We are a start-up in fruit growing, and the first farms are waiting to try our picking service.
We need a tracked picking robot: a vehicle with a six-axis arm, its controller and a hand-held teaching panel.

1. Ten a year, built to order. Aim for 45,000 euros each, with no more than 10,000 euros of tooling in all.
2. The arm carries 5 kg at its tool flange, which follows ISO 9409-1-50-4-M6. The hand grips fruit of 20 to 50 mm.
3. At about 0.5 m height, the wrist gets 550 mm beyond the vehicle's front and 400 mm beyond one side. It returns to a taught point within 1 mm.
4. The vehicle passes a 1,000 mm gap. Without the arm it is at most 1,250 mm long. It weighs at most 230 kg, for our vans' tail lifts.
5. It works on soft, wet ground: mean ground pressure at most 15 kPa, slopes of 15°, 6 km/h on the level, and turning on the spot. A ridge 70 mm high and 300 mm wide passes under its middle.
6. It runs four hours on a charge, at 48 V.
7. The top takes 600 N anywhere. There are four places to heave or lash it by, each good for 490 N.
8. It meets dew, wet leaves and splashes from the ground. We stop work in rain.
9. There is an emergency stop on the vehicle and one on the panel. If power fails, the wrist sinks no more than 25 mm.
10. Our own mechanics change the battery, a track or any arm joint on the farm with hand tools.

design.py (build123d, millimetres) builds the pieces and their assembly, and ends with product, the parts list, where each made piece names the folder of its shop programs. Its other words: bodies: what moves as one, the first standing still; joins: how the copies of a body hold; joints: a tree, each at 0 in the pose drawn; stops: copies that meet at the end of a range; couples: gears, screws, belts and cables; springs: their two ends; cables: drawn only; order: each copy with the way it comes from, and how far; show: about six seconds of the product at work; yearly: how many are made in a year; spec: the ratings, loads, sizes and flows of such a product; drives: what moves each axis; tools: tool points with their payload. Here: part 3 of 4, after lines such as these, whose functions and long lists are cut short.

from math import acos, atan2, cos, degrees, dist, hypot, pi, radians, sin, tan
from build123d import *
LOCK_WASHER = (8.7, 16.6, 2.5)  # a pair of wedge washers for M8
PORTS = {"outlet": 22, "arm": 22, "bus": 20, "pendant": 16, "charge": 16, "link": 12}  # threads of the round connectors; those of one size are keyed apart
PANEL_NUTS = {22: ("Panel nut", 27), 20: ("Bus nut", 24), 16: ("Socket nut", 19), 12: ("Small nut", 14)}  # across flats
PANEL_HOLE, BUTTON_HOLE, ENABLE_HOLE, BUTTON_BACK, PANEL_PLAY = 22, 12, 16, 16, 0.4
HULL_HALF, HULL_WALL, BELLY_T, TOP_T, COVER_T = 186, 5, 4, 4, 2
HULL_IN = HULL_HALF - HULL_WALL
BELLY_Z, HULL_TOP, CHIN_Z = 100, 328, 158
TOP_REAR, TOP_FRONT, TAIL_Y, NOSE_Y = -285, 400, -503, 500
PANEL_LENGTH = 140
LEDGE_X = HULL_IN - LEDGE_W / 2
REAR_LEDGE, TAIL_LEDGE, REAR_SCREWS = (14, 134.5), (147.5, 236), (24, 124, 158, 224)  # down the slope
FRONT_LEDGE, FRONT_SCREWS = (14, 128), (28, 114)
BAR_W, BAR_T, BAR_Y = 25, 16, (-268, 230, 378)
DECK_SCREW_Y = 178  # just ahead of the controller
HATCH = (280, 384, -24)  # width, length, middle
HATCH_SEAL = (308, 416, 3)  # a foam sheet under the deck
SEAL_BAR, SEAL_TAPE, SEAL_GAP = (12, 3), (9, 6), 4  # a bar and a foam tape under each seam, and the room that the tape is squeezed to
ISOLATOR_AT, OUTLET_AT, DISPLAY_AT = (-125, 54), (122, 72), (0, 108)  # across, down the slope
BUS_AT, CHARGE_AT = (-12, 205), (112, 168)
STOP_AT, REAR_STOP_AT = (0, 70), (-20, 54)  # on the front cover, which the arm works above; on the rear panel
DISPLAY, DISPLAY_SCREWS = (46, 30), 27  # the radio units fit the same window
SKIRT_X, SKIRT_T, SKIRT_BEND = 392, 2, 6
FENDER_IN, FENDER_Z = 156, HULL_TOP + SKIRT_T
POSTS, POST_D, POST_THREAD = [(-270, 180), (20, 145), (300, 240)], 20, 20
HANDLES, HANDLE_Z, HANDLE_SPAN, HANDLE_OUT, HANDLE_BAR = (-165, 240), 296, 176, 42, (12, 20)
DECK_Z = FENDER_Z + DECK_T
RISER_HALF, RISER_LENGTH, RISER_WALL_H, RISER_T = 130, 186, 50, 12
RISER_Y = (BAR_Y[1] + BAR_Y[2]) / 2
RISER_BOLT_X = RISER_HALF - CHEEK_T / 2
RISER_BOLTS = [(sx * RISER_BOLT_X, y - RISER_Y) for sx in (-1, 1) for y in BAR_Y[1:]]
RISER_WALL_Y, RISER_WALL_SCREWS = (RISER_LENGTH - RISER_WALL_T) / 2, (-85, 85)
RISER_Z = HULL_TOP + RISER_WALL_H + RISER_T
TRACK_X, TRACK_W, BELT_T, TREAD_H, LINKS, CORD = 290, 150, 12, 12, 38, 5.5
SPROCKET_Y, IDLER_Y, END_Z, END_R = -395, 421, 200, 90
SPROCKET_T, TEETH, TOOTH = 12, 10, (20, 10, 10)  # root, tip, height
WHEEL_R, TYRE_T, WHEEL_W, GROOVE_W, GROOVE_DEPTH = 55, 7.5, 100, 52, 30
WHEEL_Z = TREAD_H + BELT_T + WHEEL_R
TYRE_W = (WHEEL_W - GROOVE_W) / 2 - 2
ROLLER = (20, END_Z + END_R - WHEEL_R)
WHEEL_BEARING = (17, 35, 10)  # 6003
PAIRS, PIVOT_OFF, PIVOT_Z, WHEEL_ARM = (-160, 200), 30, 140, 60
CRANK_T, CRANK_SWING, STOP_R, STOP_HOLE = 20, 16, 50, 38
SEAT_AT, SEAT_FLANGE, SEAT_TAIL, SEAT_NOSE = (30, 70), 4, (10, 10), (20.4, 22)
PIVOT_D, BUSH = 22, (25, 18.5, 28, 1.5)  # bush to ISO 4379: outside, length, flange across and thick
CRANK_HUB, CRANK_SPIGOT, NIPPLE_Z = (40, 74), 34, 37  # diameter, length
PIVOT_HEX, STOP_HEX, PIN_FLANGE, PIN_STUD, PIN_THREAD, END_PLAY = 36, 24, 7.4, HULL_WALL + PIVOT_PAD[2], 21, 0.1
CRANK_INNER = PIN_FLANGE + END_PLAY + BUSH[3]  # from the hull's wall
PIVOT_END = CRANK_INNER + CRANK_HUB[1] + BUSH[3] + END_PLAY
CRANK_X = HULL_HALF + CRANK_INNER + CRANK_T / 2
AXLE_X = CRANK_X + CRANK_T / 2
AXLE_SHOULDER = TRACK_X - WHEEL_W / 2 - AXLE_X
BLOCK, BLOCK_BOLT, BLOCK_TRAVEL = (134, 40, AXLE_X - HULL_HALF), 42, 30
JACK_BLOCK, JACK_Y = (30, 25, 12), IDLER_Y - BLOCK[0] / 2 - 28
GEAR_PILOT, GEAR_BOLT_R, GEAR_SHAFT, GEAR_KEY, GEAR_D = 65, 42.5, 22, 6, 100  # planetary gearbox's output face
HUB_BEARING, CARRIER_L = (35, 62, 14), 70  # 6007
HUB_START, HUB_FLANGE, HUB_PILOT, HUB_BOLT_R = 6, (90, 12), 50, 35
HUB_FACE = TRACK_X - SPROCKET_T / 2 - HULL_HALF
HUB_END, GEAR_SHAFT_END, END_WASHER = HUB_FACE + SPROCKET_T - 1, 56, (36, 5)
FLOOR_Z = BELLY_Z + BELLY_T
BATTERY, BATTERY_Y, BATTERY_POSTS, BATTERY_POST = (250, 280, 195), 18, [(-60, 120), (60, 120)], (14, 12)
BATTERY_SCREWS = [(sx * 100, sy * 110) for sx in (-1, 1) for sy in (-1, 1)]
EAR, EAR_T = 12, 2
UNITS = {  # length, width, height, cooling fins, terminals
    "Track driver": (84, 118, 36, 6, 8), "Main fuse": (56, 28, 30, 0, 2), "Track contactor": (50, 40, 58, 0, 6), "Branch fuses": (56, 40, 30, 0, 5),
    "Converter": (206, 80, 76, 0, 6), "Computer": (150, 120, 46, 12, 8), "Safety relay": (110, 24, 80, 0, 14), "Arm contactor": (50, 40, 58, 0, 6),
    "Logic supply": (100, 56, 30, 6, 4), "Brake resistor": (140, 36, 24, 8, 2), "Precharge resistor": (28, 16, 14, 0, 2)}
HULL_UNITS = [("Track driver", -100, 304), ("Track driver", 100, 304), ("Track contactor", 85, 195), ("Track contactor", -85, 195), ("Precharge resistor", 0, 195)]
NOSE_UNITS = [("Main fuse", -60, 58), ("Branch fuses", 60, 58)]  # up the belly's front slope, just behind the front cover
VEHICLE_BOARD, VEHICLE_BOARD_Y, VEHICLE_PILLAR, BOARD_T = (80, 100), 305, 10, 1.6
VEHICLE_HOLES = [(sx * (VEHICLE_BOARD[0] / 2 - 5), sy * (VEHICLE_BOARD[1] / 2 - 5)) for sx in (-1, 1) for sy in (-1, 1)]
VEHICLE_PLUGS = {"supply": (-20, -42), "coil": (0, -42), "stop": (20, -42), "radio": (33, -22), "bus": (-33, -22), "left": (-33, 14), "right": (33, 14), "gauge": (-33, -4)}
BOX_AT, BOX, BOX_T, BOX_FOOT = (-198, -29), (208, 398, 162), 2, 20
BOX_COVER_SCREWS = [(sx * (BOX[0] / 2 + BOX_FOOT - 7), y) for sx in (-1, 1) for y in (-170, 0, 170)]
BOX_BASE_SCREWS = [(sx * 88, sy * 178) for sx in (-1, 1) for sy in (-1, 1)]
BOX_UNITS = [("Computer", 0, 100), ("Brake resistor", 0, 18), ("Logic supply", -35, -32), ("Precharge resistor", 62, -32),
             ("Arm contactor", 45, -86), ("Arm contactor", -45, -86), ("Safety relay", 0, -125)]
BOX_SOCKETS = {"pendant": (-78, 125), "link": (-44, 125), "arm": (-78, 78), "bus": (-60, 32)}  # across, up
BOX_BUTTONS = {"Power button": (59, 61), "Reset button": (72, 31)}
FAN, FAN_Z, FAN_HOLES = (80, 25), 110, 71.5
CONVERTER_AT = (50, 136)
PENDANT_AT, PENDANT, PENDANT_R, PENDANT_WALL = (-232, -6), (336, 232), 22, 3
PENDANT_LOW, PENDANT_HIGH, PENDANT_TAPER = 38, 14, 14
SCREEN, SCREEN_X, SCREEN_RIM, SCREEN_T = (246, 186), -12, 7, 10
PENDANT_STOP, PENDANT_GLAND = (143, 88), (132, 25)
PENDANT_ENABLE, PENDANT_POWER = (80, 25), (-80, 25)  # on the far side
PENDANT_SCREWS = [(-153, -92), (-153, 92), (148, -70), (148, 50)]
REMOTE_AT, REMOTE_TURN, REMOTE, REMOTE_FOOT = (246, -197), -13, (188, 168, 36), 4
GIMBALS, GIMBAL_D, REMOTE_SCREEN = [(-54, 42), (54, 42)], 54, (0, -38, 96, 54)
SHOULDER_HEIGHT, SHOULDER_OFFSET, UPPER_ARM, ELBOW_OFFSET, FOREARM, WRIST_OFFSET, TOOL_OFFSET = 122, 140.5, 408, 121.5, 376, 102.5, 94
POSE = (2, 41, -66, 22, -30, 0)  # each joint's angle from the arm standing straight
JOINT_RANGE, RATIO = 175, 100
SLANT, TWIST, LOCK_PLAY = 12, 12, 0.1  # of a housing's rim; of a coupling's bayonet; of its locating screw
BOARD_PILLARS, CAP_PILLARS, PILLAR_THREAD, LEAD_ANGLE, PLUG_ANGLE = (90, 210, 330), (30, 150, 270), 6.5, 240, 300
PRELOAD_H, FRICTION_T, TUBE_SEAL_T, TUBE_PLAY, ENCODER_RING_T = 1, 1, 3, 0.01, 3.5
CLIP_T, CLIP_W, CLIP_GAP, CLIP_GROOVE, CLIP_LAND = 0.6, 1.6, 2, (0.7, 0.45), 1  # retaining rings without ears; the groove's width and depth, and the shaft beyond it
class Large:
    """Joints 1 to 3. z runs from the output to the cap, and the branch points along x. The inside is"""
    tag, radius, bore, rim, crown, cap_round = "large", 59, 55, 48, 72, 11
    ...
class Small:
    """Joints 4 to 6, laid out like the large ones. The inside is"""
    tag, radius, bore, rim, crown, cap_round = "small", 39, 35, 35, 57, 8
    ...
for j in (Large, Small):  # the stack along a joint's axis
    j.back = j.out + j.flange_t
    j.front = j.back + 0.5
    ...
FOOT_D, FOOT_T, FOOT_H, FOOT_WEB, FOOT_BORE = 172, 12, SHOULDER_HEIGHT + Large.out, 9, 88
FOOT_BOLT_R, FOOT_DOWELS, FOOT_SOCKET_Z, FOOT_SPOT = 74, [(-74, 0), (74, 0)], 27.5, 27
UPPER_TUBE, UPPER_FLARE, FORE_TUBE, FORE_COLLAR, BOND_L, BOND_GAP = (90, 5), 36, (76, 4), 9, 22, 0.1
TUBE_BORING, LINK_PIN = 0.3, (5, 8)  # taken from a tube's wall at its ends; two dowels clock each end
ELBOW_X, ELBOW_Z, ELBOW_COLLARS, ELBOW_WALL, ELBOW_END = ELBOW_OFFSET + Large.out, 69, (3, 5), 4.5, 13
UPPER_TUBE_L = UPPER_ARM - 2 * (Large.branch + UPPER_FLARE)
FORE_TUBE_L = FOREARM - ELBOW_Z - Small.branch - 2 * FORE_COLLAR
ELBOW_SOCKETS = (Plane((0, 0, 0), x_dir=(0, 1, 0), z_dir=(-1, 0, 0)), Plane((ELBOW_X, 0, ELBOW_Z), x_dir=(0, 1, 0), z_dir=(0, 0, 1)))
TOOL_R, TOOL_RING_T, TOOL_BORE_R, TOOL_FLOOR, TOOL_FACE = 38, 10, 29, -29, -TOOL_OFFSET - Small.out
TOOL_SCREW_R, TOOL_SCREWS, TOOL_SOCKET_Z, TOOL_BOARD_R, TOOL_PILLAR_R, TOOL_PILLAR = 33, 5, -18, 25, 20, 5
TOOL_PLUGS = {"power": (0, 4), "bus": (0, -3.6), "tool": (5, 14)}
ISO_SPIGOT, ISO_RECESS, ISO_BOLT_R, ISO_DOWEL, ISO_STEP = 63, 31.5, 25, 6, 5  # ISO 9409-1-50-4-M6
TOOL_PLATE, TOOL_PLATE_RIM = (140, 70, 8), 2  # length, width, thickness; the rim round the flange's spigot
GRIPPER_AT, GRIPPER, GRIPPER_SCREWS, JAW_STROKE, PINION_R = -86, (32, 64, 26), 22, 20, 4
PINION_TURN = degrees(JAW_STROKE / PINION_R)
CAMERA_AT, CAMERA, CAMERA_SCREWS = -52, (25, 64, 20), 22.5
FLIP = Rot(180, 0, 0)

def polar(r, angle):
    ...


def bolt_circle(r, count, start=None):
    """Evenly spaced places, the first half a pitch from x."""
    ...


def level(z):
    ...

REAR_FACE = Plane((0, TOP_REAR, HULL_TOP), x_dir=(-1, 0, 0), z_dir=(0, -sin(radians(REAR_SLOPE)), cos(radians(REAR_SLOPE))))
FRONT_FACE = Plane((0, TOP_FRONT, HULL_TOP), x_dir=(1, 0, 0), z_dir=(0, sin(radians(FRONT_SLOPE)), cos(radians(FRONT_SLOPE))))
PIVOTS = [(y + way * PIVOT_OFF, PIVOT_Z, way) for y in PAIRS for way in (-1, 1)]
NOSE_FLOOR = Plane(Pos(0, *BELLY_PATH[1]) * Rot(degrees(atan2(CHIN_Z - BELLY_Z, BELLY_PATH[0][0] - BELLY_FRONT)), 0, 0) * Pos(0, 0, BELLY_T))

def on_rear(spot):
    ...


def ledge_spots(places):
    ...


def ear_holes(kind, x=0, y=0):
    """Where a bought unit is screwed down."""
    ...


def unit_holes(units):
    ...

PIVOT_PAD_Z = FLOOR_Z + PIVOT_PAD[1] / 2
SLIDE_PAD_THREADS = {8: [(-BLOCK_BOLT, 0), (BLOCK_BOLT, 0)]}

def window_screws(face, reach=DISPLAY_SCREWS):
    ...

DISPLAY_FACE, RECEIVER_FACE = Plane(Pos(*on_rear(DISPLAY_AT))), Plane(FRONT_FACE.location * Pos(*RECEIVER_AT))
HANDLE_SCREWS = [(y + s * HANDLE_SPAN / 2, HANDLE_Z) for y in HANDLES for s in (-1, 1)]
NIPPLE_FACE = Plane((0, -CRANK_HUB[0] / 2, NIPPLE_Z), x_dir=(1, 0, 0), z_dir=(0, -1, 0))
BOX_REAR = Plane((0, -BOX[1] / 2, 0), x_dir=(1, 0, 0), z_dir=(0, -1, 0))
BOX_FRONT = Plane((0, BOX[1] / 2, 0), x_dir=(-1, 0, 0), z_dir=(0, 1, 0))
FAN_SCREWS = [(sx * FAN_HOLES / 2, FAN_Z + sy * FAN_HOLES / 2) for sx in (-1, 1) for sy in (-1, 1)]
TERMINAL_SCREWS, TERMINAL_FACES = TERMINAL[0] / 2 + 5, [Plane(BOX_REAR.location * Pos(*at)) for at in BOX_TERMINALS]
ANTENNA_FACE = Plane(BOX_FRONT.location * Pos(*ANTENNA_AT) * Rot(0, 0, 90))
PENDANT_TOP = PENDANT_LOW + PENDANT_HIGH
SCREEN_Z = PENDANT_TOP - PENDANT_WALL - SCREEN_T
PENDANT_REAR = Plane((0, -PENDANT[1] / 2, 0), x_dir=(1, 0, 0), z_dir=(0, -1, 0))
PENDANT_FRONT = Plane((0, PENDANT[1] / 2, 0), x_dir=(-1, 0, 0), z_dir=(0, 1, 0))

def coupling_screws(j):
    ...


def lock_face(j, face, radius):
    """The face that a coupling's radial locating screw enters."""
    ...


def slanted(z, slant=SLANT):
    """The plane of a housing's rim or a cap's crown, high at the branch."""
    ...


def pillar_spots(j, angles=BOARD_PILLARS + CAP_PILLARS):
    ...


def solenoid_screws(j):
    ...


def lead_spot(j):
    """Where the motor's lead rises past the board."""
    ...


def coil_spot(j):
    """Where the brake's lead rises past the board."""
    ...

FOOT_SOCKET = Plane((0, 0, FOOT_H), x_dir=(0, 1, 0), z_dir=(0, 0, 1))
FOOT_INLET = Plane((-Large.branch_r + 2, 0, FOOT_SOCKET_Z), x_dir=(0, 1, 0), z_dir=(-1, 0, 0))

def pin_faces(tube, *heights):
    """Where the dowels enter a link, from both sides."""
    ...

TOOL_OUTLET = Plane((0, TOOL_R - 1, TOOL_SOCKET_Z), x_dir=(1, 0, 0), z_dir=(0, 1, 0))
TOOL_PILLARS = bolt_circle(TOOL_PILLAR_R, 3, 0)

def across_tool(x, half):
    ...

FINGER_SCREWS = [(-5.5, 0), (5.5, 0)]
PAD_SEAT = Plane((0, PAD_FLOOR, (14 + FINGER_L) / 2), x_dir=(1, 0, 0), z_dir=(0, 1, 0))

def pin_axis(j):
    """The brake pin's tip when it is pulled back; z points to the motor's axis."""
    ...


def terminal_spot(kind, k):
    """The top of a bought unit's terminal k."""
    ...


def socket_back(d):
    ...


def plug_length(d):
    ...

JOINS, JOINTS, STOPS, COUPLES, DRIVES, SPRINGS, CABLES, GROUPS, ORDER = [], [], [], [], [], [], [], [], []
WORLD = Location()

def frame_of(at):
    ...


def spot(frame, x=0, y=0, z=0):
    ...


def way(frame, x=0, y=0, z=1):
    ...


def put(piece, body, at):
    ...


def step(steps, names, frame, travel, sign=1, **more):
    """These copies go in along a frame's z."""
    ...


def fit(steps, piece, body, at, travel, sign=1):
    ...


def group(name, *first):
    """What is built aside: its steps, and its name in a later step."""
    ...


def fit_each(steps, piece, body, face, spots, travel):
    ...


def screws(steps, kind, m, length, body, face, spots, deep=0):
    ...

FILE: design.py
def from_inside(s, y):
    """The last step comes down through the open hull, between the cross bars, and then outward."""
    ORDER[-1] = {"put": ORDER[-1]["put"], "path": [[-s * 60, 0, 0], [0, 80 if y < 0 or y > BAR_Y[1] else -80, 300]]}


def join(how, base, *others):
    JOINS.extend([other, base, how] for other in others)


def hinge(name, on, moves, frame, **more):
    JOINTS.append({"name": name, "type": "hinge", "on": on, "moves": moves, "at": spot(frame), "axis": way(frame), **more})


def bearing(steps, name, inner_body, outer_body, at, travel, sign=1):
    return step(steps, [put(f"{name} inner", inner_body, at), put(f"{name} outer", outer_body, at)], at, travel, sign)


def panel_unit(steps, piece, face, wall, d=PANEL_HOLE, travel=40):
    fit(steps, piece, "hull", face, travel)
    fit(steps, PANEL_NUTS[d][0], "hull", frame_of(face) * Pos(0, 0, -wall) * FLIP, travel - 4)


def port_ends(port, face):
    """Where the cable leaves the plug, and where the wires leave the socket."""
    return frame_of(face) * Pos(0, 0, plug_length(PORTS[port])), frame_of(face) * Pos(0, 0, -socket_back(PORTS[port]))


def socket(steps, port, face, wall, plug=None):
    """A round socket with its nut behind the wall, and what is screwed onto it."""
    panel_unit(steps, "Socket" if port == "pendant" else f"{port.capitalize()} socket", face, wall, PORTS[port], 16)
    fit(steps, plug or ("Metal plug" if port == "pendant" else f"{port.capitalize()} plug"), "hull", face, 14)
    return port_ends(port, face)


def clinch_nuts(steps, sheet, m, face, spots, wall):
    """Pressed in from behind a sheet's face."""
    join("press", sheet, *fit_each(steps, f"Clinch nut M{m}", "hull", frame_of(face) * Pos(0, 0, -wall) * FLIP, [(x, -y) for x, y in spots], 5))


def window_unit(steps, piece, sheet, face, wall, reach=DISPLAY_SCREWS):
    clinch_nuts(steps, sheet, 3, *window_screws(face, reach), wall)
    fit(steps, piece, "hull", face, 20)
    screws(steps, "Button screw", 3, 6, "hull", *window_screws(frame_of(face) * Pos(0, 0, 2), reach))


def unit(steps, kind, floor, x, y):
    at = frame_of(floor) * Pos(x, y)
    step(steps, put(kind, "hull", at), WORLD, 240)
    screws(steps, "Cap screw", 4, 6, "hull", at * Pos(0, 0, EAR_T), ear_holes(kind))
    return [spot(at, *terminal_spot(kind, k)) for k in range(UNITS[kind][4])]


def side(s, x, y=0, z=0):
    """A face on the right (1) or left (-1) whose z points outward and whose y is up."""
    return Plane((s * x, y, z), x_dir=(0, s, 0), z_dir=(s, 0, 0)).location


def seen(s, spots):
    return [(s * y, z) for y, z, *_ in spots]


# Screws without a lock nut or wedge washers go in with medium threadlocker; the arm's are of grade 10.9 or better.
# The hull is welded first: MIG, watertight all along the belly, with the pads screwed to the walls so that their holes line up.
belly = put("Belly", "hull", WORLD)
ORDER.append({"put": [belly]})
SIDES = {s: step(ORDER, put("Hull side", "hull", Plane.YZ.offset(HULL_IN if s > 0 else -HULL_HALF)), side(s, 0), 20) for s in (1, -1)}
for s, plate in SIDES.items():
    for y in PAIRS:
        join("weld", fit(ORDER, "Pivot pad", "hull", side(-s, -HULL_IN, y, PIVOT_PAD_Z), 20), plate, belly)
    join("weld", plate, *[fit(ORDER, "Slide pad", "hull", side(-s, -HULL_IN, y, z), 20) for y, z in (ROLLER, (IDLER_Y, END_Z))])
for y in BAR_Y:
    join("weld", fit(ORDER, "Cross bar", "hull", Pos(0, y, HULL_TOP - TOP_T), 30), *SIDES.values())
SEAMS = [(Pos(0, y + s * (BAR_W + SEAL_BAR[0]) / 2, HULL_TOP - TOP_T - SEAL_GAP), 1) for y, s in ((BAR_Y[0], -1), (BAR_Y[2], 1))]  # the bar's top, and the tape's middle on it
SEAMS.append((REAR_FACE.location * Pos(0, PANEL_LENGTH + 1, -COVER_T - SEAL_GAP), 0))
SEAL_BARS = [fit(ORDER, "Seal bar", "hull", at, 20) for at, _ in SEAMS]
for bar in SEAL_BARS:
    join("weld", bar, *SIDES.values())
for s, plate in SIDES.items():
    join("weld", plate, belly, fit(ORDER, "Top ledge", "hull", Pos(s * LEDGE_X, 0, HULL_TOP - TOP_T), 20),
         *[fit(ORDER, ledge, "hull", REAR_FACE.location * Pos(-s * LEDGE_X, 0, -COVER_T), 20) for ledge in ("Rear ledge", "Tail ledge")],
         fit(ORDER, "Front ledge", "hull", FRONT_FACE.location * Pos(s * LEDGE_X, 0, -COVER_T), 20),
         step(ORDER, put("Jack block", "hull", Plane((s * (HULL_HALF + JACK_BLOCK[1] / 2), JACK_Y, END_Z), x_dir=(0, 0, 1), z_dir=(0, 1, 0))), side(s, 0), 30))


def add_wheel(name, piece, carrier, face, steps):
    """A wheel on two sealed bearings, on a stub axle that screws into its carrier."""
    axle, middle = fit(steps, "Stub axle", carrier, face, 25), face * Pos(0, 0, AXLE_SHOULDER + WHEEL_W / 2)
    wheel = put(piece, name, middle)
    aside, whole = group(name, wheel)
    treads = []
    for end in (middle * FLIP, middle):
        if piece == "Road wheel":
            join("glue", wheel, tyre := fit(aside, "Tyre", name, end * Pos(0, 0, WHEEL_W / 2 - TYRE_W), 30))
            treads.append(tyre)
        if end is middle:
            fit(aside, "Bearing spacer", carrier, middle, WHEEL_W)
        join("press", wheel, bearing(aside, "Wheel bearing", carrier, name, end * Pos(0, 0, WHEEL_W / 2 - WHEEL_BEARING[2]), 15)[1])
    step(steps, whole, face, WHEEL_W + 30)
    fit(steps, "Washer M12", carrier, middle * Pos(0, 0, WHEEL_W / 2), 25)
    fit(steps, "Lock nut M12", carrier, middle * Pos(0, 0, WHEEL_W / 2 + 2.5), 22)
    hinge(name, carrier, name, middle)
    return name, (treads or [wheel])[0]


def add_crank(body, s, y, z, toward):
    """Its two pins go into the hull, and the crank is built aside. Gives its group and its spring's seat."""
    at, pivot, stop = side(toward, toward * s * CRANK_X, y, z), side(s, HULL_HALF, y, z), side(s, HULL_HALF, y + toward * STOP_R, z)
    fit(ORDER, "Pivot pin", "hull", pivot, PIN_STUD + 5)
    join("press", fit(ORDER, "Stop pin", "hull", stop, PIN_STUD + 5), buffer := fit(ORDER, "Buffer", "hull", stop * Pos(0, 0, CRANK_INNER), CRANK_T + 5))
    aside, whole = group(body, crank := put("Bell crank", body, at))
    join("weld", crank, hub := fit(aside, "Crank hub", body, inner := pivot * Pos(0, 0, CRANK_INNER), CRANK_T + 5))  # TIG, all round the outer side
    for end in (inner * FLIP, inner * Pos(0, 0, CRANK_HUB[1])):
        join("press", hub, fit(aside, "Pivot bush", body, end, BUSH[1] + 5))
        fit(aside, "Pivot seal", body, end * Pos(0, 0, (BUSH[3] + END_PLAY) / 2), 5)
    fit(aside, "Grease nipple", body, inner * NIPPLE_FACE.location, 10)
    seat = at * Plane((SEAT_AT[0] - SEAT_FLANGE, SEAT_AT[1], 0), z_dir=(-1, 0, 0)).location
    join("press", crank, fit(aside, "Spring seat", body, seat, 15))
    hinge(body, "hull", body, at, range=[0, CRANK_SWING])
    STOPS.extend({"joint": body, "at": end, "between": [crank, buffer]} for end in (0, CRANK_SWING))
    return whole, seat

for s, hand in ((1, "right"), (-1, "left")):
    outside, inside = side(s, HULL_HALF), side(s, HULL_IN) * Rot(0, 180, 0)
    fit_each(ORDER, "Skirt post", "hull", outside, seen(s, POSTS), 20)
    for post in POSTS:
        screws(ORDER, "Cap screw", 8, 20, "hull", inside, seen(-s, [post]))
        from_inside(s, post[0])

    # Return roller and idler on slide blocks; a jack screw moves the idler 15 each way to set the track's tension, and the block is then clamped through the idler
    wheels = []
    for name, piece, (y, z) in ((f"{hand} roller", "Road wheel", ROLLER), (f"{hand} idler", "Idler", (IDLER_Y, END_Z))):
        fit(ORDER, "Slide block", "hull", side(s, HULL_HALF, y, z), 20)
        fit_each(ORDER, "Lock washer", "hull", side(s, AXLE_X, y, z), SLIDE_PAD_THREADS[8], 10)
        screws(ORDER, "Cap screw", 8, 45, "hull", side(s, AXLE_X + LOCK_WASHER[2], y, z), SLIDE_PAD_THREADS[8])
        wheels.append((name, piece, "hull", side(s, AXLE_X, y, z)))
    jack = Plane((s * (HULL_HALF + JACK_BLOCK[1] / 2), JACK_Y, END_Z), x_dir=(0, 0, 1), z_dir=(0, -1, 0)).location
    fit(ORDER, "Jack nut", "hull", jack, 8)
    screws(ORDER, "Hex screw", 10, 50, "hull", jack * Pos(0, 0, 50 - (IDLER_Y - BLOCK[0] / 2 - JACK_Y)), [(0, 0)])

    # Bell cranks in pairs, each pair pressing on one spring, with which it slides onto its pins. A wheel has 19 of travel, and meets its buffer at 540 N, or at 1000 N with its partner.
    for pair in ((1, 2), (4, 3)):
        bodies = [f"{hand} crank {k}" for k in pair]
        (outer, outer_seat), (inner, inner_seat) = [add_crank(body, s, *PIVOTS[k - 1]) for body, k in zip(bodies, pair)]
        aside, whole = group(f"{hand} cranks {pair[0]} and {pair[1]}", outer)
        spring = fit(aside, "Suspension spring", "hull", outer_seat, 30)
        SPRINGS.append({"copy": spring, "from": [bodies[0], spot(outer_seat)], "to": [bodies[1], spot(inner_seat)]})
        step(aside, inner, outer_seat, 30)
        step(ORDER, whole, side(s, 0), PIVOT_END + 5)
        for body, k in zip(bodies, pair):
            y, z, toward = PIVOTS[k - 1]
            end = side(s, HULL_HALF + PIVOT_END, y, z)
            fit(ORDER, "End washer", "hull", end, 10)
            fit(ORDER, "Lock washer", "hull", end * Pos(0, 0, END_WASHER[1]), 10)
            screws(ORDER, "Cap screw", 8, 25, "hull", end * Pos(0, 0, END_WASHER[1] + LOCK_WASHER[2]), [(0, 0)])
            wheels.append((f"{hand} wheel {k}", "Road wheel", body, side(s, AXLE_X, y + toward * WHEEL_ARM, WHEEL_Z)))

    # Gear motor, hub and sprocket
    sprocket, at = f"{hand} track", side(s, HULL_HALF, SPROCKET_Y, END_Z)
    gearbox = at * Pos(0, 0, -HULL_WALL) * Rot(0, 0, 90 - 90 * s)
    motor = [put("Gear motor", "hull", gearbox), put("Gear motor shaft", sprocket, gearbox)]
    ORDER.append({"put": motor, "path": [[-s * 63, 0, 0], [0, 325, 0], [-s * 40, 0, 0], [0, 0, 200]]})
    carrier = put("Hub carrier", "hull", at)
    aside, whole = group(f"{hand} hub carrier", carrier)
    rings = bearing(aside, "Hub bearing", sprocket, "hull", at * Pos(0, 0, CARRIER_L - HUB_BEARING[2]), 20)
    step(ORDER, whole, at, 70)
    screws(ORDER, "Cap screw", 8, 90, "hull", at * Pos(0, 0, CARRIER_L), bolt_circle(GEAR_BOLT_R, 4))
    keyed = gearbox * Pos(0, 0, HULL_WALL)
    hub = fit(ORDER, "Sprocket hub", sprocket, keyed, 80)
    join("press", carrier, rings[1])
    join("press", hub, rings[0])
    fit(ORDER, "End washer", sprocket, keyed * Pos(0, 0, HUB_END), 10)
    fit(ORDER, "Lock washer", sprocket, keyed * Pos(0, 0, HUB_END + END_WASHER[1]), 10)
    screws(ORDER, "Cap screw", 8, 75, sprocket, keyed * Pos(0, 0, HUB_END + END_WASHER[1] + LOCK_WASHER[2]), [(0, 0)])
    toothed = fit(ORDER, "Sprocket", sprocket, keyed * Pos(0, 0, HUB_FACE), 40)
    screws(ORDER, "Cap screw", 8, 20, sprocket, keyed * Pos(0, 0, HUB_FACE + SPROCKET_T), bolt_circle(HUB_BOLT_R, 5))
    hinge(sprocket, "hull", sprocket, side(-1, -s * TRACK_X, SPROCKET_Y, END_Z))
    DRIVES.append({"joint": sprocket, "by": motor, "rated": 44, "peak": 60, "speed": 1200, "brake": True})  # 1000 W at 1500 rpm through 7.5:1

    wheels = [add_wheel(*wheel, ORDER) for wheel in wheels]
    track = put("Track", "hull", Plane.YZ.offset(s * TRACK_X))
    ORDER.append({"put": [track], "in_place": "wound"})  # it is endless, and is levered on with the idler pushed back
    COUPLES.extend({"follows": name, "drive": sprocket, "between": [tread, toothed], "belt": track} for name, tread in wheels)

# Electrics in the hull
floor = Pos(0, 0, FLOOR_Z)
fit(ORDER, "Battery", "hull", floor * Pos(0, BATTERY_Y), 240)
screws(ORDER, "Button screw", 6, 12, "hull", Pos(0, BATTERY_Y, BELLY_Z) * FLIP, BATTERY_SCREWS)
LEFT_DRIVER, RIGHT_DRIVER, *TRACK_CONTACTORS, TRACK_PRECHARGE = [unit(ORDER, kind, floor, x, y) for kind, x, y in HULL_UNITS]
FUSE, BRANCH = [unit(ORDER, kind, NOSE_FLOOR, x, y) for kind, x, y in NOSE_UNITS]
vehicle = floor * Pos(0, VEHICLE_BOARD_Y, VEHICLE_PILLAR)
fit_each(ORDER, f"Pillar {VEHICLE_PILLAR}", "hull", floor * Pos(0, VEHICLE_BOARD_Y), VEHICLE_HOLES, 20)
fit(ORDER, "Vehicle board", "hull", vehicle, 30)
screws(ORDER, "Button screw", 3, 6, "hull", vehicle * Pos(0, 0, BOARD_T), VEHICLE_HOLES)

# Covers. Foam tape shuts the seams across the hull; along the ledges, covers and top plate are bedded in non-setting sealant. What gets in leaves by the drains.
for bar, (at, middle) in zip(SEAL_BARS, SEAMS):
    join("glue", bar, fit(ORDER, "Seal tape", "hull", at * Pos(0, middle), 10))


def chin_tape(steps, cover, y, inward):
    join("glue", cover, fit(steps, "Seal tape", "hull", Plane((0, y + inward * COVER_T, CHIN_Z + SEAL_TAPE[0] / 2), x_dir=(1, 0, 0), z_dir=(0, inward, 0)), 10))


aside, whole = group("rear panel", panel := put("Rear panel", "hull", REAR_FACE))
ISOLATOR = REAR_FACE.location * Pos(*on_rear(ISOLATOR_AT))
panel_unit(aside, "Isolator", ISOLATOR, COVER_T)
REAR_STOP = REAR_FACE.location * Pos(*on_rear(REAR_STOP_AT))
panel_unit(aside, "Stop button", REAR_STOP, COVER_T)
OUTLET, OUTLET_BACK = socket(aside, "outlet", REAR_FACE.location * Pos(*on_rear(OUTLET_AT)), COVER_T)
GAUGE = REAR_FACE.location * DISPLAY_FACE.location
window_unit(aside, "Display", panel, GAUGE, COVER_T)
step(ORDER, whole, REAR_FACE, 50)
aside, whole = group("rear cover", panel := put("Rear cover", "hull", WORLD))
chin_tape(aside, panel, TAIL_Y, 1)
BUS, BUS_BACK = socket(aside, "bus", REAR_FACE.location * Pos(*on_rear(BUS_AT)), COVER_T, "Plug")
_, CHARGE_BACK = socket(aside, "charge", REAR_FACE.location * Pos(*on_rear(CHARGE_AT)), COVER_T, "Socket cap")
step(ORDER, whole, REAR_FACE, 90)
screws(ORDER, "Button screw", 5, 8, "hull", REAR_FACE, ledge_spots(REAR_SCREWS))
aside, whole = group("front cover", panel := put("Front cover", "hull", WORLD))  # four screws free it, and open the way to the fuses
chin_tape(aside, panel, NOSE_Y, -1)
window_unit(aside, "Radio receiver", panel, RECEIVER_FACE, COVER_T)
HULL_STOP = FRONT_FACE.location * Pos(*STOP_AT)
panel_unit(aside, "Stop button", HULL_STOP, COVER_T)
step(ORDER, whole, FRONT_FACE, 90)
screws(ORDER, "Button screw", 5, 8, "hull", FRONT_FACE, ledge_spots(FRONT_SCREWS))
fit(ORDER, "Top plate", "hull", Pos(0, 0, HULL_TOP - TOP_T), 30)
screws(ORDER, "Button screw", 8, 16, "hull", level(HULL_TOP), [(s * RISER_BOLT_X, BAR_Y[0]) for s in (-1, 1)])
screws(ORDER, "Button screw", 6, 12, "hull", level(HULL_TOP), ledge_spots(BAR_Y[2:]))
for s, piece in ((1, "Right skirt"), (-1, "Left skirt")):
    aside, whole = group(piece.lower(), put(piece, "hull", WORLD))
    fit_each(aside, "Handle", "hull", side(s, SKIRT_X), [(s * y, HANDLE_Z) for y in HANDLES], 10)
    screws(aside, "Button screw", 6, 12, "hull", side(s, SKIRT_X - SKIRT_T) * Rot(0, 180, 0), seen(-s, HANDLE_SCREWS))
    step(ORDER, whole, side(s, 0), 260)
    screws(ORDER, "Button screw", 8, 16, "hull", side(s, SKIRT_X), seen(s, POSTS))
screws(ORDER, "Button screw", 6, 12, "hull", level(FENDER_Z), ledge_spots([BAR_Y[1]]))
aside, whole = group("deck", deck := put("Deck", "hull", Pos(0, 0, FENDER_Z)))  # four screws free it with all that it carries, and open the hatch over the battery
join("glue", deck, fit(aside, "Hatch seal", "hull", Pos(0, HATCH[2], FENDER_Z - HATCH_SEAL[2]), 10, -1))
step(ORDER, whole, WORLD, 30)
screws(ORDER, "Button screw", 6, 20, "hull", level(DECK_Z), ledge_spots([BAR_Y[0], DECK_SCREW_Y]))

# Riser
riser = Pos(0, RISER_Y, HULL_TOP)
riser_top = put("Riser top", "hull", riser * Pos(0, 0, RISER_WALL_H))
aside, whole = group("riser", riser_top)
step(aside, [put("Riser wall", "hull", riser * Pos(0, s * RISER_WALL_Y)) for s in (-1, 1)], riser, 20, -1)
screws(aside, "Cap screw", 5, 20, "hull", riser * Pos(0, 0, RISER_Z - HULL_TOP), [(x, s * RISER_WALL_Y) for x in RISER_WALL_SCREWS for s in (-1, 1)])
join("press", riser_top, *fit_each(aside, "Dowel 6x20", "hull", riser * Pos(0, 0, RISER_WALL_H + 1), FOOT_DOWELS, 20))
fit_each(ORDER, "Riser cheek", "hull", riser, [(-RISER_BOLT_X, 0), (RISER_BOLT_X, 0)], 20)
step(ORDER, whole, riser, 70)
screws(ORDER, "Cap screw", 8, 80, "hull", riser * Pos(0, 0, RISER_Z - HULL_TOP), RISER_BOLTS)

# Converter and controller
CONVERTER = unit(ORDER, "Converter", level(DECK_Z), *CONVERTER_AT)
box = Pos(*BOX_AT, DECK_Z)
aside, whole = group("controller", panel := put("Controller base", "hull", box))
clinch_nuts(aside, panel, 4, box * Pos(0, 0, BOX_T), unit_holes(BOX_UNITS), BOX_T)
BOX_PLUGS, BOX_BACKS, BUTTONS = {}, {}, {piece: box * BOX_REAR.location * Pos(*at) for piece, at in BOX_BUTTONS.items()}
for port, at in BOX_SOCKETS.items():
    BOX_PLUGS[port], BOX_BACKS[port] = socket(aside, port, box * BOX_REAR.location * Pos(*at), BOX_T)
for piece, face in BUTTONS.items():
    panel_unit(aside, piece, face, BOX_T, BUTTON_HOLE, 22)
for face in TERMINAL_FACES:
    window_unit(aside, "Terminal", panel, box * face.location, BOX_T, TERMINAL_SCREWS)
ANTENNA = box * ANTENNA_FACE.location
window_unit(aside, "Antenna", panel, ANTENNA, BOX_T)
FAN_AT = box * BOX_FRONT.location * Pos(0, FAN_Z, -BOX_T)
fit(aside, "Fan", "hull", FAN_AT, 10, -1)
screws(aside, "Button screw", 4, 35, "hull", box * BOX_FRONT.location, FAN_SCREWS)
fit_each(aside, "Lock nut M4", "hull", box * BOX_FRONT.location * Pos(0, 0, -BOX_T - FAN[1]) * Rot(0, 180, 0), FAN_SCREWS, 12)
COMPUTER, RESISTOR, LOGIC, ARM_PRECHARGE, *ARM_CONTACTORS, RELAY = [unit(aside, kind, box * Pos(0, 0, BOX_T), x, y) for kind, x, y in BOX_UNITS]
step(ORDER, whole, box, 30)
screws(ORDER, "Button screw", 5, 6, "hull", box * Pos(0, 0, BOX_T), BOX_BASE_SCREWS)
box_cover = fit(ORDER, "Controller cover", "hull", box, BOX[2] + 10)
screws(ORDER, "Button screw", 5, 6, "hull", box * Pos(0, 0, BOX_T), BOX_COVER_SCREWS)


# The arm
def mate(face, j):
    """The frame of the joint whose output flange is coupled to this tapped face."""
    return frame_of(face) * Pos(0, 0, -j.out)


def standing_screws(steps, j, body, face):
    screws(steps, "Hex screw", j.bolt, j.bolt_length, body, frame_of(face) * Pos(0, 0, j.disc), coupling_screws(j))


def couple(j, body, face, whole, tapped_half):
    """The screws stand half a turn loose; their heads pass the keyholes, the new part is twisted home and the locating screw goes in.
    Then a thin open spanner tightens them crosswise through the groove, M4 to 3.5 N m and M3 to 1.5, and the band covers it. They are drawn tight."""
    sign = -1 if tapped_half else 1
    step(ORDER, whole, face, 30, sign, turn={"at": spot(face), "axis": way(face), "angle": -sign * TWIST})
    screws(ORDER, "Cap screw", j.bolt, j.lock_length, body, lock_face(j, Plane(frame_of(face)), j.branch_r - 1), [(0, 0)])
    ORDER.append({"put": [band := put(f"Band {j.tag}", body, face)], "in_place": "opened"})
    return band


def add_joint(n, j, at, body, out_at, out_body):
    """One module: `at` and `body` are its housing's, `out_at` and `out_body` its output flange's. Gives its group and its flange."""
    name, rotor, tag = f"J{n}", f"J{n} rotor", j.tag

    def up(z, frame=at):
        return frame * Pos(0, 0, z)

    shaft = put(f"Motor shaft {tag}", rotor, at)
    aside, shaft_group = group(f"{name} shaft", shaft)
    magnets = fit(aside, f"Rotor {tag}", rotor, at, 62)
    rear = bearing(aside, f"Motor bearing {tag}", rotor, body, up(j.rear_bearing_z), 30)
    tube_seal = fit(aside, f"Tube seal {tag}", rotor, up(j.tube_seal_z), 12)
    inner = bearing(aside, f"Tube bearing {tag}", out_body, rotor, up(j.shaft_end - j.tube_bearing[2]), 10)
    plate = put(f"Rear plate {tag}", body, at)
    aside, plate_group = group(f"{name} plate", plate)
    lead_grommet = fit(aside, f"Lead grommet {tag}", body, at * Pos(*lead_spot(j), j.plate_z), 12)
    can = put(f"Motor can {tag}", body, at)
    aside, motor_group = group(f"{name} motor", can)
    front = bearing(aside, f"Motor bearing {tag}", rotor, body, up(j.bearing_z), 60)
    stator = fit(aside, f"Stator {tag}", body, at, 52)
    step(aside, shaft_group, at, 95)  # a tube under the bearing's inner ring takes the press
    seal = fit(aside, f"Shaft seal {tag}", body, up(j.seal_z), 45, -1)  # a fitting sleeve takes its lip over the flat and the groove
    fit(aside, f"Preload spring {tag}", body, up(j.spacer_z), 20)
    step(aside, plate_group, at, 25)
    fit_each(aside, f"Pillar {j.board_pillar}", body, up(j.plate_z), pillar_spots(j, BOARD_PILLARS), 15)
    fit_each(aside, f"Pillar {j.cap_pillar}", body, up(j.plate_z), pillar_spots(j, CAP_PILLARS), 15)

    # The brake's slip clutch: a wave spring clamps the star between two friction washers, and one retaining ring holds the stack.
    fit(aside, f"Clutch spacer {tag}", rotor, at, 20)
    fit(aside, f"Clutch spring {tag}", rotor, up(j.clutch_z), 15)
    washer = fit(aside, f"Friction washer {tag}", rotor, up(j.star_z - FRICTION_T), 12)
    star = fit(aside, f"Brake star {tag}", f"{name} star", up(j.star_z), 12)
    fit(aside, f"Friction washer {tag}", rotor, up(j.star_z + j.star_t), 10)
    fit(aside, f"Motor encoder ring {tag}", rotor, up(j.ring_z), 10)
    fit(aside, f"Clutch clip {tag}", rotor, up(j.shaft_end - CLIP_LAND - CLIP_T), 5)

    flange = put(f"Output flange {tag}", out_body, out_at)
    aside, output_group = group(f"{name} output", flange)
    tube = fit(aside, f"Cable tube {tag}", out_body, out_at, 30)
    fit(aside, f"Slide ring {tag}", out_body, out_at, 10)
    board = put(f"Drive board {tag}", body, up(j.board_z))
    aside, board_group = group(f"{name} board", board)
    head = fit(aside, f"Encoder head {tag}", body, at, 10, -1)

    aside, module = group(name, put(f"Housing {tag}", body, at))
    step(aside, motor_group, at, 130, -1)
    brake = step(aside, [put(f"Solenoid {tag}", body, at), put(f"Brake pin {tag}", f"{name} brake", at)], at, 50)
    screws(aside, "Cap screw", 2.5, 6, body, up(j.plate_z + 1.5), solenoid_screws(j), 30)
    gears = [put(f"{piece} {tag}", on, frame) for piece, on, frame in (("Wave generator", rotor, at), ("Flexspline", body, at), ("Roller ring outer", body, at),
                                                                       ("Roller ring inner", out_body, out_at), ("Circular spline", out_body, out_at))]
    step(aside, gears, at, 50, -1)  # liquid gasket on the faces that it shares with the motor can and the output flange
    fit(aside, f"Wave generator clip {tag}", rotor, up(j.wave_z + CLIP_LAND), 5, -1)
    screws(aside, "Cap screw", j.bolt, j.fixed_length, body, up(j.race_z + 1) * FLIP, bolt_circle(j.fixed_r, j.fixed_screws))
    step(aside, output_group, at, 130, -1)
    screws(aside, "Cap screw", j.bolt, j.moving_length, out_body, up(j.out + j.bolt + 0.3, out_at) * FLIP, bolt_circle(j.moving_r, j.moving_screws))
    output_ring = fit(aside, f"Output encoder ring {tag}", out_body, up(j.shaft_end), 20)
    step(aside, board_group, at, 30)
    screws(aside, "Button screw", 3, 6, body, up(j.board_z + BOARD_T), pillar_spots(j, BOARD_PILLARS))
    grommets = [fit(aside, f"Grommet {tag}", out_body, end, 8) for end in (up(j.tube_end, out_at), up(j.out - j.pilot_h, out_at) * FLIP)]
    standing_screws(aside, j, body, at * j.socket.location)

    join("press", can, seal, front[1])
    join("press", plate, lead_grommet)
    join("press", shaft, front[0], rear[0], inner[1], tube_seal)
    join("press", tube, output_ring, *grommets)
    join("glue", can, stator)
    join("glue", shaft, magnets)
    join("glue", tube, flange)
    join("solder", board, head)
    return module, flange, [stator, magnets], gears, brake, [washer, star]


def drive_joint(n, j, at, body, parent, child, sign, motor, gears, brake, clutch):
    """The axis, its rotor and its brake; sign turns the module's z into the axis's direction."""
    name, axis, angle = f"J{n}", at if sign > 0 else at * FLIP, POSE[n - 1]
    hinge(name, parent, child, axis, range=[-JOINT_RANGE - angle, JOINT_RANGE - angle])  # the controller keeps the arm off the vehicle
    hinge(f"{name} rotor", body, f"{name} rotor", axis)
    hinge(f"{name} star", f"{name} rotor", f"{name} star", axis, holds_by=clutch)
    ratio, spline = (-RATIO - 1, gears[1]) if body == child else (RATIO + 1, gears[4])  # the flexspline is fast to the housing, and the circular spline to the flange
    COUPLES.append({"follows": f"{name} rotor", "drive": name, "ratio": ratio, "between": [gears[0], spline], "unit": True})
    DRIVES.append({"joint": name, "by": motor, "rated": j.rated, "peak": j.peak, "speed": j.speed, "brake": True})
    pin = at * pin_axis(j).location
    JOINTS.append({"name": f"{name} brake", "type": "slide", "on": body, "moves": f"{name} brake", "at": spot(pin), "axis": way(pin), "range": [0, j.pin_stroke]})
    STOPS.extend({"joint": f"{name} brake", "at": end, "between": brake} for end in (0, j.pin_stroke))
    DRIVES.append({"joint": f"{name} brake", "by": brake, "rated": j.pull[0], "peak": j.pull[1], "speed": 100})  # drawn released; the solenoid only pulls, and its own spring puts the pin back


def close_joint(j, at, body):
    fit(ORDER, f"Cap gasket {j.tag}", body, at * slanted(j.rim).location, 30)
    fit(ORDER, f"Cap {j.tag}", body, at, 40)
    screws(ORDER, "Button screw", 3, 8, body, at * Pos(0, 0, j.plate_z + j.cap_pillar + 3), pillar_spots(j, CAP_PILLARS), 25)


def add_link(name, size, length, body, start, end, collar):
    """A tube with a coupling bonded into each end; dowels, driven in flush while the glue is wet, clock the couplings and back up the bond."""
    tube = put(f"{name} tube", body, tube_at := start * Pos(0, 0, collar))
    aside, whole = group(name.lower(), tube)
    ends = [fit(aside, f"{name} end", body, at, BOND_L + 5, -1) for at in (start, end)]
    join("glue", tube, *ends)
    for face in pin_faces(size, BOND_L / 2, length - BOND_L / 2):
        join("press", tube, fit(aside, "Link dowel", body, tube_at * face.location * Pos(0, 0, -LINK_PIN[1] - 0.1), LINK_PIN[1] + 4))
    return whole, ends


def module_frame(link, z_dir, x_dir):
    return link * Plane((0, 0, 0), x_dir=x_dir, z_dir=z_dir).location


# Link frames: x along the parallel axes, z along the link.
FOOT = Pos(0, RISER_Y, RISER_Z)
TURRET = FOOT * Pos(0, 0, SHOULDER_HEIGHT) * Rot(0, 0, POSE[0])
UPPER = TURRET * Pos(-SHOULDER_OFFSET, 0, 0) * Rot(POSE[1], 0, 0)
FORE = UPPER * Pos(0, 0, UPPER_ARM) * Rot(POSE[2], 0, 0)
WRIST_1 = FORE * Pos(ELBOW_OFFSET, 0, FOREARM) * Rot(POSE[3], 0, 0) * Pos(-WRIST_OFFSET, 0, 0)
WRIST_2 = WRIST_1 * Rot(0, 0, POSE[4]) * Pos(0, 0, WRIST_OFFSET)
HOUSINGS = [module_frame(TURRET, (0, 0, 1), (-1, 0, 0)), module_frame(UPPER, (-1, 0, 0), (0, 0, 1)), module_frame(UPPER * Pos(0, 0, UPPER_ARM), (-1, 0, 0), (0, 0, -1)),
            module_frame(FORE * Pos(ELBOW_OFFSET, 0, FOREARM), (1, 0, 0), (0, 0, -1)), module_frame(WRIST_1, (0, 0, -1), (1, 0, 0)), module_frame(WRIST_2, (0, 1, 0), (0, 0, -1))]
SIZES = [Large] * 3 + [Small] * 3
BRANCHES = [at * j.socket.location for at, j in zip(HOUSINGS, SIZES)]
ELBOW = FORE * Pos(-Large.out, 0, 0)
ELBOW_FACES = [ELBOW * face.location for face in ELBOW_SOCKETS]
TOOL = HOUSINGS[5] * Rot(0, 0, POSE[5]) * Pos(0, 0, Small.out)
FLANGE_FACES = [FOOT * FOOT_SOCKET.location, BRANCHES[0], ELBOW_FACES[0], BRANCHES[4], BRANCHES[5], TOOL]
LINKS_OF_ARM = ["hull", "shoulder", "upper arm", "forearm", "wrist 1", "wrist 2", "tool"]
HOUSING_BODIES = ["shoulder", "upper arm", "upper arm", "forearm", "wrist 1", "wrist 2"]
FLANGE_BODIES = ["hull", "shoulder", "forearm", "wrist 1", "wrist 2", "tool"]
MODULES, FLANGES = [], []
for n, (j, at, body, face, out_body, sign) in enumerate(zip(SIZES, HOUSINGS, HOUSING_BODIES, FLANGE_FACES, FLANGE_BODIES, (1, -1, -1, 1, -1, 1)), 1):
    module, flange, *works = add_joint(n, j, at, body, mate(face, j), out_body)
    drive_joint(n, j, at, body, LINKS_OF_ARM[n - 1], LINKS_OF_ARM[n], sign, *works)
    MODULES.append(module)
    FLANGES.append(flange)

aside, whole = group("foot", put("Foot", "hull", FOOT))
INLET = FOOT * FOOT_INLET.location
fit(aside, "Arm socket", "hull", INLET, 16)
standing_screws(aside, Large, "hull", FLANGE_FACES[0])
step(ORDER, whole, FOOT, 20)
screws(ORDER, "Cap screw", 8, 25, "hull", FOOT * Pos(0, 0, FOOT_T), bolt_circle(FOOT_BOLT_R, 4))
fit(ORDER, "Arm plug", "hull", INLET, 14)
upper_arm, upper_ends = add_link("Upper arm", UPPER_TUBE, UPPER_TUBE_L, "upper arm", BRANCHES[1], BRANCHES[2], UPPER_FLARE)
forearm, fore_ends = add_link("Forearm", FORE_TUBE, FORE_TUBE_L, "forearm", ELBOW_FACES[1], BRANCHES[3], FORE_COLLAR)
aside, elbow = group("elbow", put("Elbow", "forearm", ELBOW))
for j, face in zip((Large, Small), ELBOW_FACES):
    standing_screws(aside, j, "forearm", face)

aside, tool_unit = group("tool unit", put("Tool flange", "tool", TOOL))
fit_each(aside, f"Pillar {TOOL_PILLAR}", "tool", TOOL * Pos(0, 0, TOOL_FLOOR), TOOL_PILLARS, 25)
TOOL_BOARD = TOOL * Pos(0, 0, TOOL_FLOOR + TOOL_PILLAR)
fit(aside, "Tool board", "tool", TOOL_BOARD, 20)
screws(aside, "Button screw", 3, 5, "tool", TOOL_BOARD * Pos(0, 0, BOARD_T), TOOL_PILLARS)
TOOL_SOCKET = TOOL * TOOL_OUTLET.location
fit(aside, "Tool socket", "tool", TOOL_SOCKET, 10)
fit(aside, "Tool ring", "tool", TOOL, 10)
screws(aside, "Cap screw", 3, 12, "tool", TOOL * Pos(0, 0, -4), bolt_circle(TOOL_SCREW_R, TOOL_SCREWS))
standing_screws(aside, Small, "tool", TOOL)

for j, body, face, whole, tapped_half, spool in (
        (Large, "hull", FLANGE_FACES[0], MODULES[0], False, FLANGES[0]), (Large, "shoulder", BRANCHES[0], MODULES[1], False, FLANGES[1]),
        (Large, "upper arm", BRANCHES[1], upper_arm, False, upper_ends[0]), (Large, "upper arm", BRANCHES[2], MODULES[2], True, upper_ends[1]),
        (Large, "forearm", ELBOW_FACES[0], elbow, True, FLANGES[2]), (Small, "forearm", ELBOW_FACES[1], forearm, False, fore_ends[0]),
        (Small, "forearm", BRANCHES[3], MODULES[3], True, fore_ends[1]), (Small, "wrist 1", BRANCHES[4], MODULES[4], True, FLANGES[3]),
        (Small, "wrist 2", BRANCHES[5], MODULES[5], True, FLANGES[4]), (Small, "tool", TOOL, tool_unit, True, FLANGES[5])):
    join("clamp", spool, couple(j, body, face, whole, tapped_half))  # the rubber band holds by its own stretch
for j, at, body in zip(SIZES, HOUSINGS, HOUSING_BODIES):
    close_joint(j, at, body)

# The hand: plate, gripper and camera
HAND = TOOL * Pos(0, 0, TOOL_FACE) * FLIP
join("press", "Tool flange-1", fit(ORDER, "Dowel 6x12", "tool", HAND * Pos(-ISO_BOLT_R, 0, -7), 15))
aside, whole = group("hand", put("Tool plate", "tool", HAND))
GRIP, EYE = HAND * Pos(GRIPPER_AT, 0, TOOL_PLATE[2]), HAND * Pos(CAMERA_AT, 0, TOOL_PLATE[2])
JAWS = {"jaw": GRIP, "second jaw": GRIP * Rot(0, 0, 180)}
gripper = step(aside, [put("Gripper", "tool", GRIP), put("Gripper pinion", "grip", GRIP), *[put("Gripper jaw", body, at) for body, at in JAWS.items()]], GRIP, 10)
screws(aside, "Button screw", 4, 16, "tool", HAND * Pos(0, 0, -TOOL_PLATE_RIM) * FLIP, across_tool(GRIPPER_AT, GRIPPER_SCREWS))
fit(aside, "Camera", "tool", EYE, 10)
screws(aside, "Button screw", 3, 16, "tool", HAND * Pos(0, 0, -TOOL_PLATE_RIM) * FLIP, across_tool(CAMERA_AT, CAMERA_SCREWS))
for (body, at), jaw in zip(JAWS.items(), gripper[2:]):
    finger = fit(aside, "Finger", body, foot := at * Pos(0, -25, GRIPPER[2] + 7), 10)
    screws(aside, "Cap screw", 3, 8, body, at * Pos(0, -25, GRIPPER[2] + 10), FINGER_SCREWS)
    join("glue", finger, fit(aside, "Finger pad", body, foot * PAD_SEAT.location, 10))  # rubber-toughened cyanoacrylate
    JOINTS.append({"name": body, "type": "slide", "on": "tool", "moves": body, "at": spot(at, 6, 0, GRIPPER[2] - 5), "axis": way(at, 0, 1, 0), "range": [0, JAW_STROKE]})
    STOPS.extend({"joint": body, "at": end, "between": [jaw, gripper[0]]} for end in (0, JAW_STROKE))
    COUPLES.append({"follows": body, "drive": "grip", "ratio": radians(PINION_R), "between": [jaw, gripper[1]], "unit": True})
hinge("grip", "tool", "grip", GRIP * Pos(0, 0, GRIPPER[2] - 10), range=[0, PINION_TURN])
DRIVES.append({"joint": "grip", "by": gripper[:2], "rated": 0.32, "peak": 0.4, "speed": 720})  # 40 N at each jaw
step(ORDER, whole, HAND, 15)
screws(ORDER, "Cap screw", 6, 16, "tool", HAND * Pos(0, 0, TOOL_PLATE[2]), bolt_circle(ISO_BOLT_R, 4))
fit(ORDER, "Tool plug", "tool", TOOL_SOCKET, 8)

# The pendant lies on the controller, the radio transmitter on the deck.
pendant = Pos(*PENDANT_AT, DECK_Z + BOX[2])
aside, bezel = group("pendant bezel", put("Pendant bezel", "hull", pendant))
PENDANT_BUTTON = pendant * Pos(*PENDANT_STOP, PENDANT_TOP)
panel_unit(aside, "Stop button", PENDANT_BUTTON, PENDANT_WALL)
fit(aside, "Touch screen", "hull", pendant * Pos(SCREEN_X, 0, SCREEN_Z), 20, -1)
shell = put("Pendant shell", "hull", pendant)
aside, whole = group("pendant", shell)
PENDANT_PLUG, PENDANT_BACK = socket(aside, "pendant", pendant * PENDANT_REAR.location * Pos(*PENDANT_GLAND), PENDANT_WALL)
ENABLE, POWER = [pendant * PENDANT_FRONT.location * Pos(*at) for at in (PENDANT_ENABLE, PENDANT_POWER)]
panel_unit(aside, "Enabling switch", ENABLE, PENDANT_WALL, ENABLE_HOLE, 22)
panel_unit(aside, "Power button", POWER, PENDANT_WALL, BUTTON_HOLE, 22)
step(aside, bezel, pendant, 30)
fit_each(aside, "Tapping screw", "hull", pendant * Pos(0, 0, PENDANT_LOW - 4) * FLIP, [(x, -y) for x, y in PENDANT_SCREWS], 50)
step(ORDER, whole, pendant, 30)
join("rests", box_cover, shell)
remote = Pos(*REMOTE_AT, DECK_Z) * Rot(0, 0, REMOTE_TURN)
top = REMOTE_FOOT + REMOTE[2]
transmitter = step(ORDER, [put("Transmitter", "hull", remote), put("Transmitter screen", "hull", remote * Pos(*REMOTE_SCREEN[:2], top - 3)),
                           *[put("Gimbal", "hull", remote * Pos(x, y, top - 8)) for x, y in GIMBALS]], remote, 60)
join("rests", deck, transmitter[0])

# ---------------------------------------------------------------- cables
def laid(body, frame, corners, radius):
    """Points along a run of straights, its corners rounded."""
    p = [Vector(*spot(frame, *corner)) for corner in corners]
    legs = [b - a for a, b in zip(p, p[1:])]
    room = [leg.length / (1 if k in (0, len(legs) - 1) else 2) for k, leg in enumerate(legs)]
    points = [(p[0], legs[0])]
    for k, (u, v) in enumerate(zip(legs, legs[1:])):
        back = min(radius * tan(radians(u.get_angle(v)) / 2), room[k], room[k + 1])
        points += [(p[k + 1] - u.normalized() * back, u), (p[k + 1] + v.normalized() * back, v)]
    points.append((p[-1], legs[-1]))
    points = [a for a, b in zip(points, points[1:]) if (a[0] - b[0]).length > 0.2] + points[-1:]
    return [[body, [round(c, 2) for c in at], [round(c, 4) for c in heading.normalized()]] for at, heading in points]


def backward(run):
    return [[body, at, [-c for c in heading]] for body, at, heading in run[::-1]]


def cable(d, colour, *runs):
    CABLES.append({"d": d, "finish": f"{colour} rubber", "through": [point for run in runs for point in run]})


def wire(d, colour, *corners):
    cable(d, colour, laid("hull", WORLD, corners, 3.6 * d))


def over(d, colour, a, b, z):
    """From one upright terminal to another, at a height."""
    wire(d, colour, a, (*a[:2], z), (*b[:2], z), b)


def loop(d, start, *between, end):
    """A loose cable from one plug to another."""
    p = [Vector(*spot(start)), *map(Vector, between), Vector(*spot(end))]
    ways = [Vector(*way(start)), *[(b - a).normalized() + (c - b).normalized() for a, b, c in zip(p, p[1:], p[2:])], -Vector(*way(end))]
    cable(d, "black", [["hull", [round(c, 2) for c in at], [round(c, 4) for c in heading.normalized()]] for at, heading in zip(p, ways)])


# Four wires pass from board to board through the arm, threaded before the CAN plugs go on: terminal or plug, pin, colour and place in the bundle.
ARM_WIRES = [("power", -1, "red", (1, 1)), ("power", 1, "black", (1, -1)), ("bus", -1, "blue", (-1, 1)), ("bus", 1, "white", (-1, -1))]


def bundle(j, place):
    return [c * (1.7 if j is Large else 0.9) for c in place]


def bend_radius(d):
    return max(3.1 * d, 5)


def through_tube(n, plug, pin, place, d):
    """From joint n's board down its cable tube to the face of its output flange."""
    j, at = SIZES[n], HOUSINGS[n]
    (x, y), (u, v), radius = j.plugs[f"{plug} in"], bundle(j, place), bend_radius(d)
    x, z = x + pin * j.plug_pitch[plug] / 2, j.board_z + BOARD_T + j.plug_height[plug]
    return laid(HOUSING_BODIES[n], at, [(x, y, z), (x, y, z + radius), (v, u, z + radius), (v, u, j.shaft_end)], radius) + [[FLANGE_BODIES[n], spot(FLANGE_FACES[n], u, v, 4), way(FLANGE_FACES[n], z=-1)]]


def through_branch(n, plug, pin, place, d):
    """From joint n's board down past the motor and out through the branch."""
    j, at = SIZES[n], HOUSINGS[n]
    (x, y), (u, v), radius = j.plugs[f"{plug} out"], bundle(j, place), bend_radius(d)
    y, z, gap = y + pin * j.plug_pitch[plug] / 2, j.board_z + BOARD_T + j.plug_height[plug], (j.can_r + j.bore) / 2 + v
    return laid(HOUSING_BODIES[n], at, [(x, y, z), (x, y, z + radius), (gap, u, z + radius), (gap, u, v), (j.branch - 2, u, v)], radius)


for plug, pin, colour, place in ARM_WIRES:
    thick, thin, fused = (3.1, 1.6, "wrist") if plug == "power" else (1.2, 1.2, plug)
    tube = [through_tube(n, fused if n == 2 else plug, pin, place, thick if n < 2 else thin) for n in range(6)]
    branch = [through_branch(n, plug, pin, place, thick if n < 3 else thin) for n in range(6)]
    (u, v), (p, q) = bundle(Large, place), bundle(Small, place)
    cable(thick, colour, laid("hull", FOOT, [(FOOT_INLET.origin.X + socket_back(PORTS["arm"]), u, FOOT_SOCKET_Z + v), (-v, u, FOOT_SOCKET_Z + v), (-v, u, FOOT_H - 4)], bend_radius(thick)), backward(tube[0]))
    cable(thick, colour, branch[0], backward(tube[1]))
    cable(thick, colour, branch[1], backward(branch[2]))
    cable(thin, colour, tube[2], laid("forearm", ELBOW, [(8, u, -v), (ELBOW_X - q, p, -v), (ELBOW_X - q, p, ELBOW_Z + 20)], 30), backward(branch[3]))
    cable(thin, colour, tube[3], backward(branch[4]))
    cable(thin, colour, tube[4], backward(branch[5]))
    cable(thin, colour, tube[5], [["tool", spot(TOOL, p, q, -Small.pilot_h), way(TOOL, z=-1)],
                                 ["tool", spot(TOOL_BOARD, TOOL_PLUGS[plug][0] + pin * Small.plug_pitch[plug] / 2, TOOL_PLUGS[plug][1], BOARD_T + Small.plug_height[plug]), way(TOOL, z=-1)]])
for j, at, body in zip(SIZES, HOUSINGS, HOUSING_BODIES):  # each motor's three phases, and its brake: up past the board and into keyed plugs on top
    top = j.board_z + BOARD_T
    for k, colour in enumerate(("yellow", "green", "black")):
        start = Vector(*lead_spot(j)) + Vector(*polar(0.58 * j.phase_d, 150 + 120 * k))
        end = Vector(*polar(j.lead_r, PLUG_ANGLE)) + Vector(*polar((k - 1) * j.plug_pitch["motor"], PLUG_ANGLE + 90))
        fall = (end.X - start.X) * tan(radians(SLANT))
        cable(j.phase_d, colour, laid(body, at, [(start.X, start.Y, j.stack[1] + j.winding), (start.X, start.Y, top + j.lead_rise - fall), (end.X, end.Y, top + j.lead_rise),
                                                 (end.X, end.Y, top + j.plug_height["motor"])], 3.1 * j.phase_d))
    rise = top + j.plug_height["brake"] + 4.5
    cable(1.2, "red", laid(body, at, [(*coil_spot(j), 2 * pin_axis(j).origin.Z - j.plate_z), (*coil_spot(j), rise), (*j.plugs["brake"], rise), (*j.plugs["brake"], top + j.plug_height["brake"])], 4))

# In the hand: the tool board to its socket, the socket to the gripper, the gripper to the camera.
cable(1.4, "yellow", laid("tool", TOOL, [(*TOOL_PLUGS["tool"], TOOL_SOCKET_Z), (0, TOOL_PLUGS["tool"][1] + 8, TOOL_SOCKET_Z), (0, TOOL_R - 1 - socket_back(8), TOOL_SOCKET_Z)], 6))
reach, back = TOOL_R - 1 + plug_length(8), TOOL_FACE - TOOL_SOCKET_Z
cable(3, "black", laid("tool", HAND, [(0, -reach, back), (0, -reach - 12, back), (GRIPPER_AT, -reach - 12, TOOL_PLATE[2] + 9), (GRIPPER_AT, -GRIPPER[1] / 2, TOOL_PLATE[2] + 9)], 11))
cable(3, "black", laid("tool", HAND, [(CAMERA_AT, -CAMERA[1] / 2, TOOL_PLATE[2] + 10), (CAMERA_AT, -CAMERA[1] / 2 - 12, TOOL_PLATE[2] + 10),
                                      (GRIPPER_AT + 9, -GRIPPER[1] / 2 - 12, TOOL_PLATE[2] + 10), (GRIPPER_AT + 9, -GRIPPER[1] / 2, TOOL_PLATE[2] + 10)], 11))

# In the hull
PLUS, MINUS = [Vector(x, BATTERY_Y + y, FLOOR_Z + BATTERY[2] + BATTERY_POST[1] / 2) for x, y in BATTERY_POSTS]
BOARD_PLUG = {name: Vector(*spot(vehicle, x, y, BOARD_T + 7)) for name, (x, y) in VEHICLE_PLUGS.items()}


def from_post(post, angle, length=55):
    """A lead leaves a battery post level, on its lug."""
    return [tuple(post + Vector(*polar(reach, angle))) for reach in (BATTERY_POST[0] / 2, length)]


def from_fuse(terminal, height):
    return [terminal, tuple(Vector(*terminal) + NOSE_FLOOR.z_dir * height)]


def from_board(name, z, pin=0):
    x, y, top = BOARD_PLUG[name]
    return [(x + pin, y, top), (x + pin, y, z)]


def onto(terminal, z):
    return [(*terminal[:2], z), terminal]


def aft(d, colour, lane, face, *front):
    """Along the left of the battery and under the gear motor to the tail."""
    x, high, low, below = -132 - 5 * (lane % 3), 175 + 6 * (lane // 3), 118 + 6 * lane % 18, spot(face, 0, 0, -25)
    wire(d, colour, *front, (x, 162, high), (x, -100, high), (x, -130, low), (x, -190, low), (below[0], -260, low), (below[0], below[1] + 30, low + 25), below, spot(face))


FIRST, SECOND = TRACK_CONTACTORS
wire(8, "red", *from_post(PLUS, 90), (PLUS.X, 215, 240), *from_fuse(FUSE[0], 75)[::-1])
wire(8, "red", *from_fuse(FUSE[1], 110), (-136, 290, 266), (-136, -230, 266), spot(ISOLATOR, -4, -40, -30), spot(ISOLATOR, -4, -9, -30))
wire(8, "red", *from_fuse(BRANCH[0], 135), (-146, 270, 285), (-146, -230, 285), spot(ISOLATOR, 5, -40, -23), spot(ISOLATOR, 5, -9, -23))
wire(6, "red", *from_fuse(BRANCH[1], 70), *onto(FIRST[0], 216))
over(6, "red", FIRST[1], SECOND[0], 226)
for k, driver in enumerate((LEFT_DRIVER, RIGHT_DRIVER)):
    wire(6, "black", *from_post(MINUS, 105 - 30 * k), (driver[1][0], 225, 250), *onto(driver[1], 200))
    over(6, "red", SECOND[1], driver[0], 200 + 8 * k)
    over(1.6, "red", SECOND[k], TRACK_PRECHARGE[k], 180 + 4 * k)
for colour, start, x, pole in (("red", [*from_fuse(BRANCH[2], 100), (138, 290, 275)], 138, 4), ("black", from_post(MINUS, 0, 80), 146, -4)):
    wire(6, colour, *start, (x, 60, 288), (x, -200, 288), (x - 16, -270, 261), spot(OUTLET_BACK, pole, 0, -27), spot(OUTLET_BACK, pole))
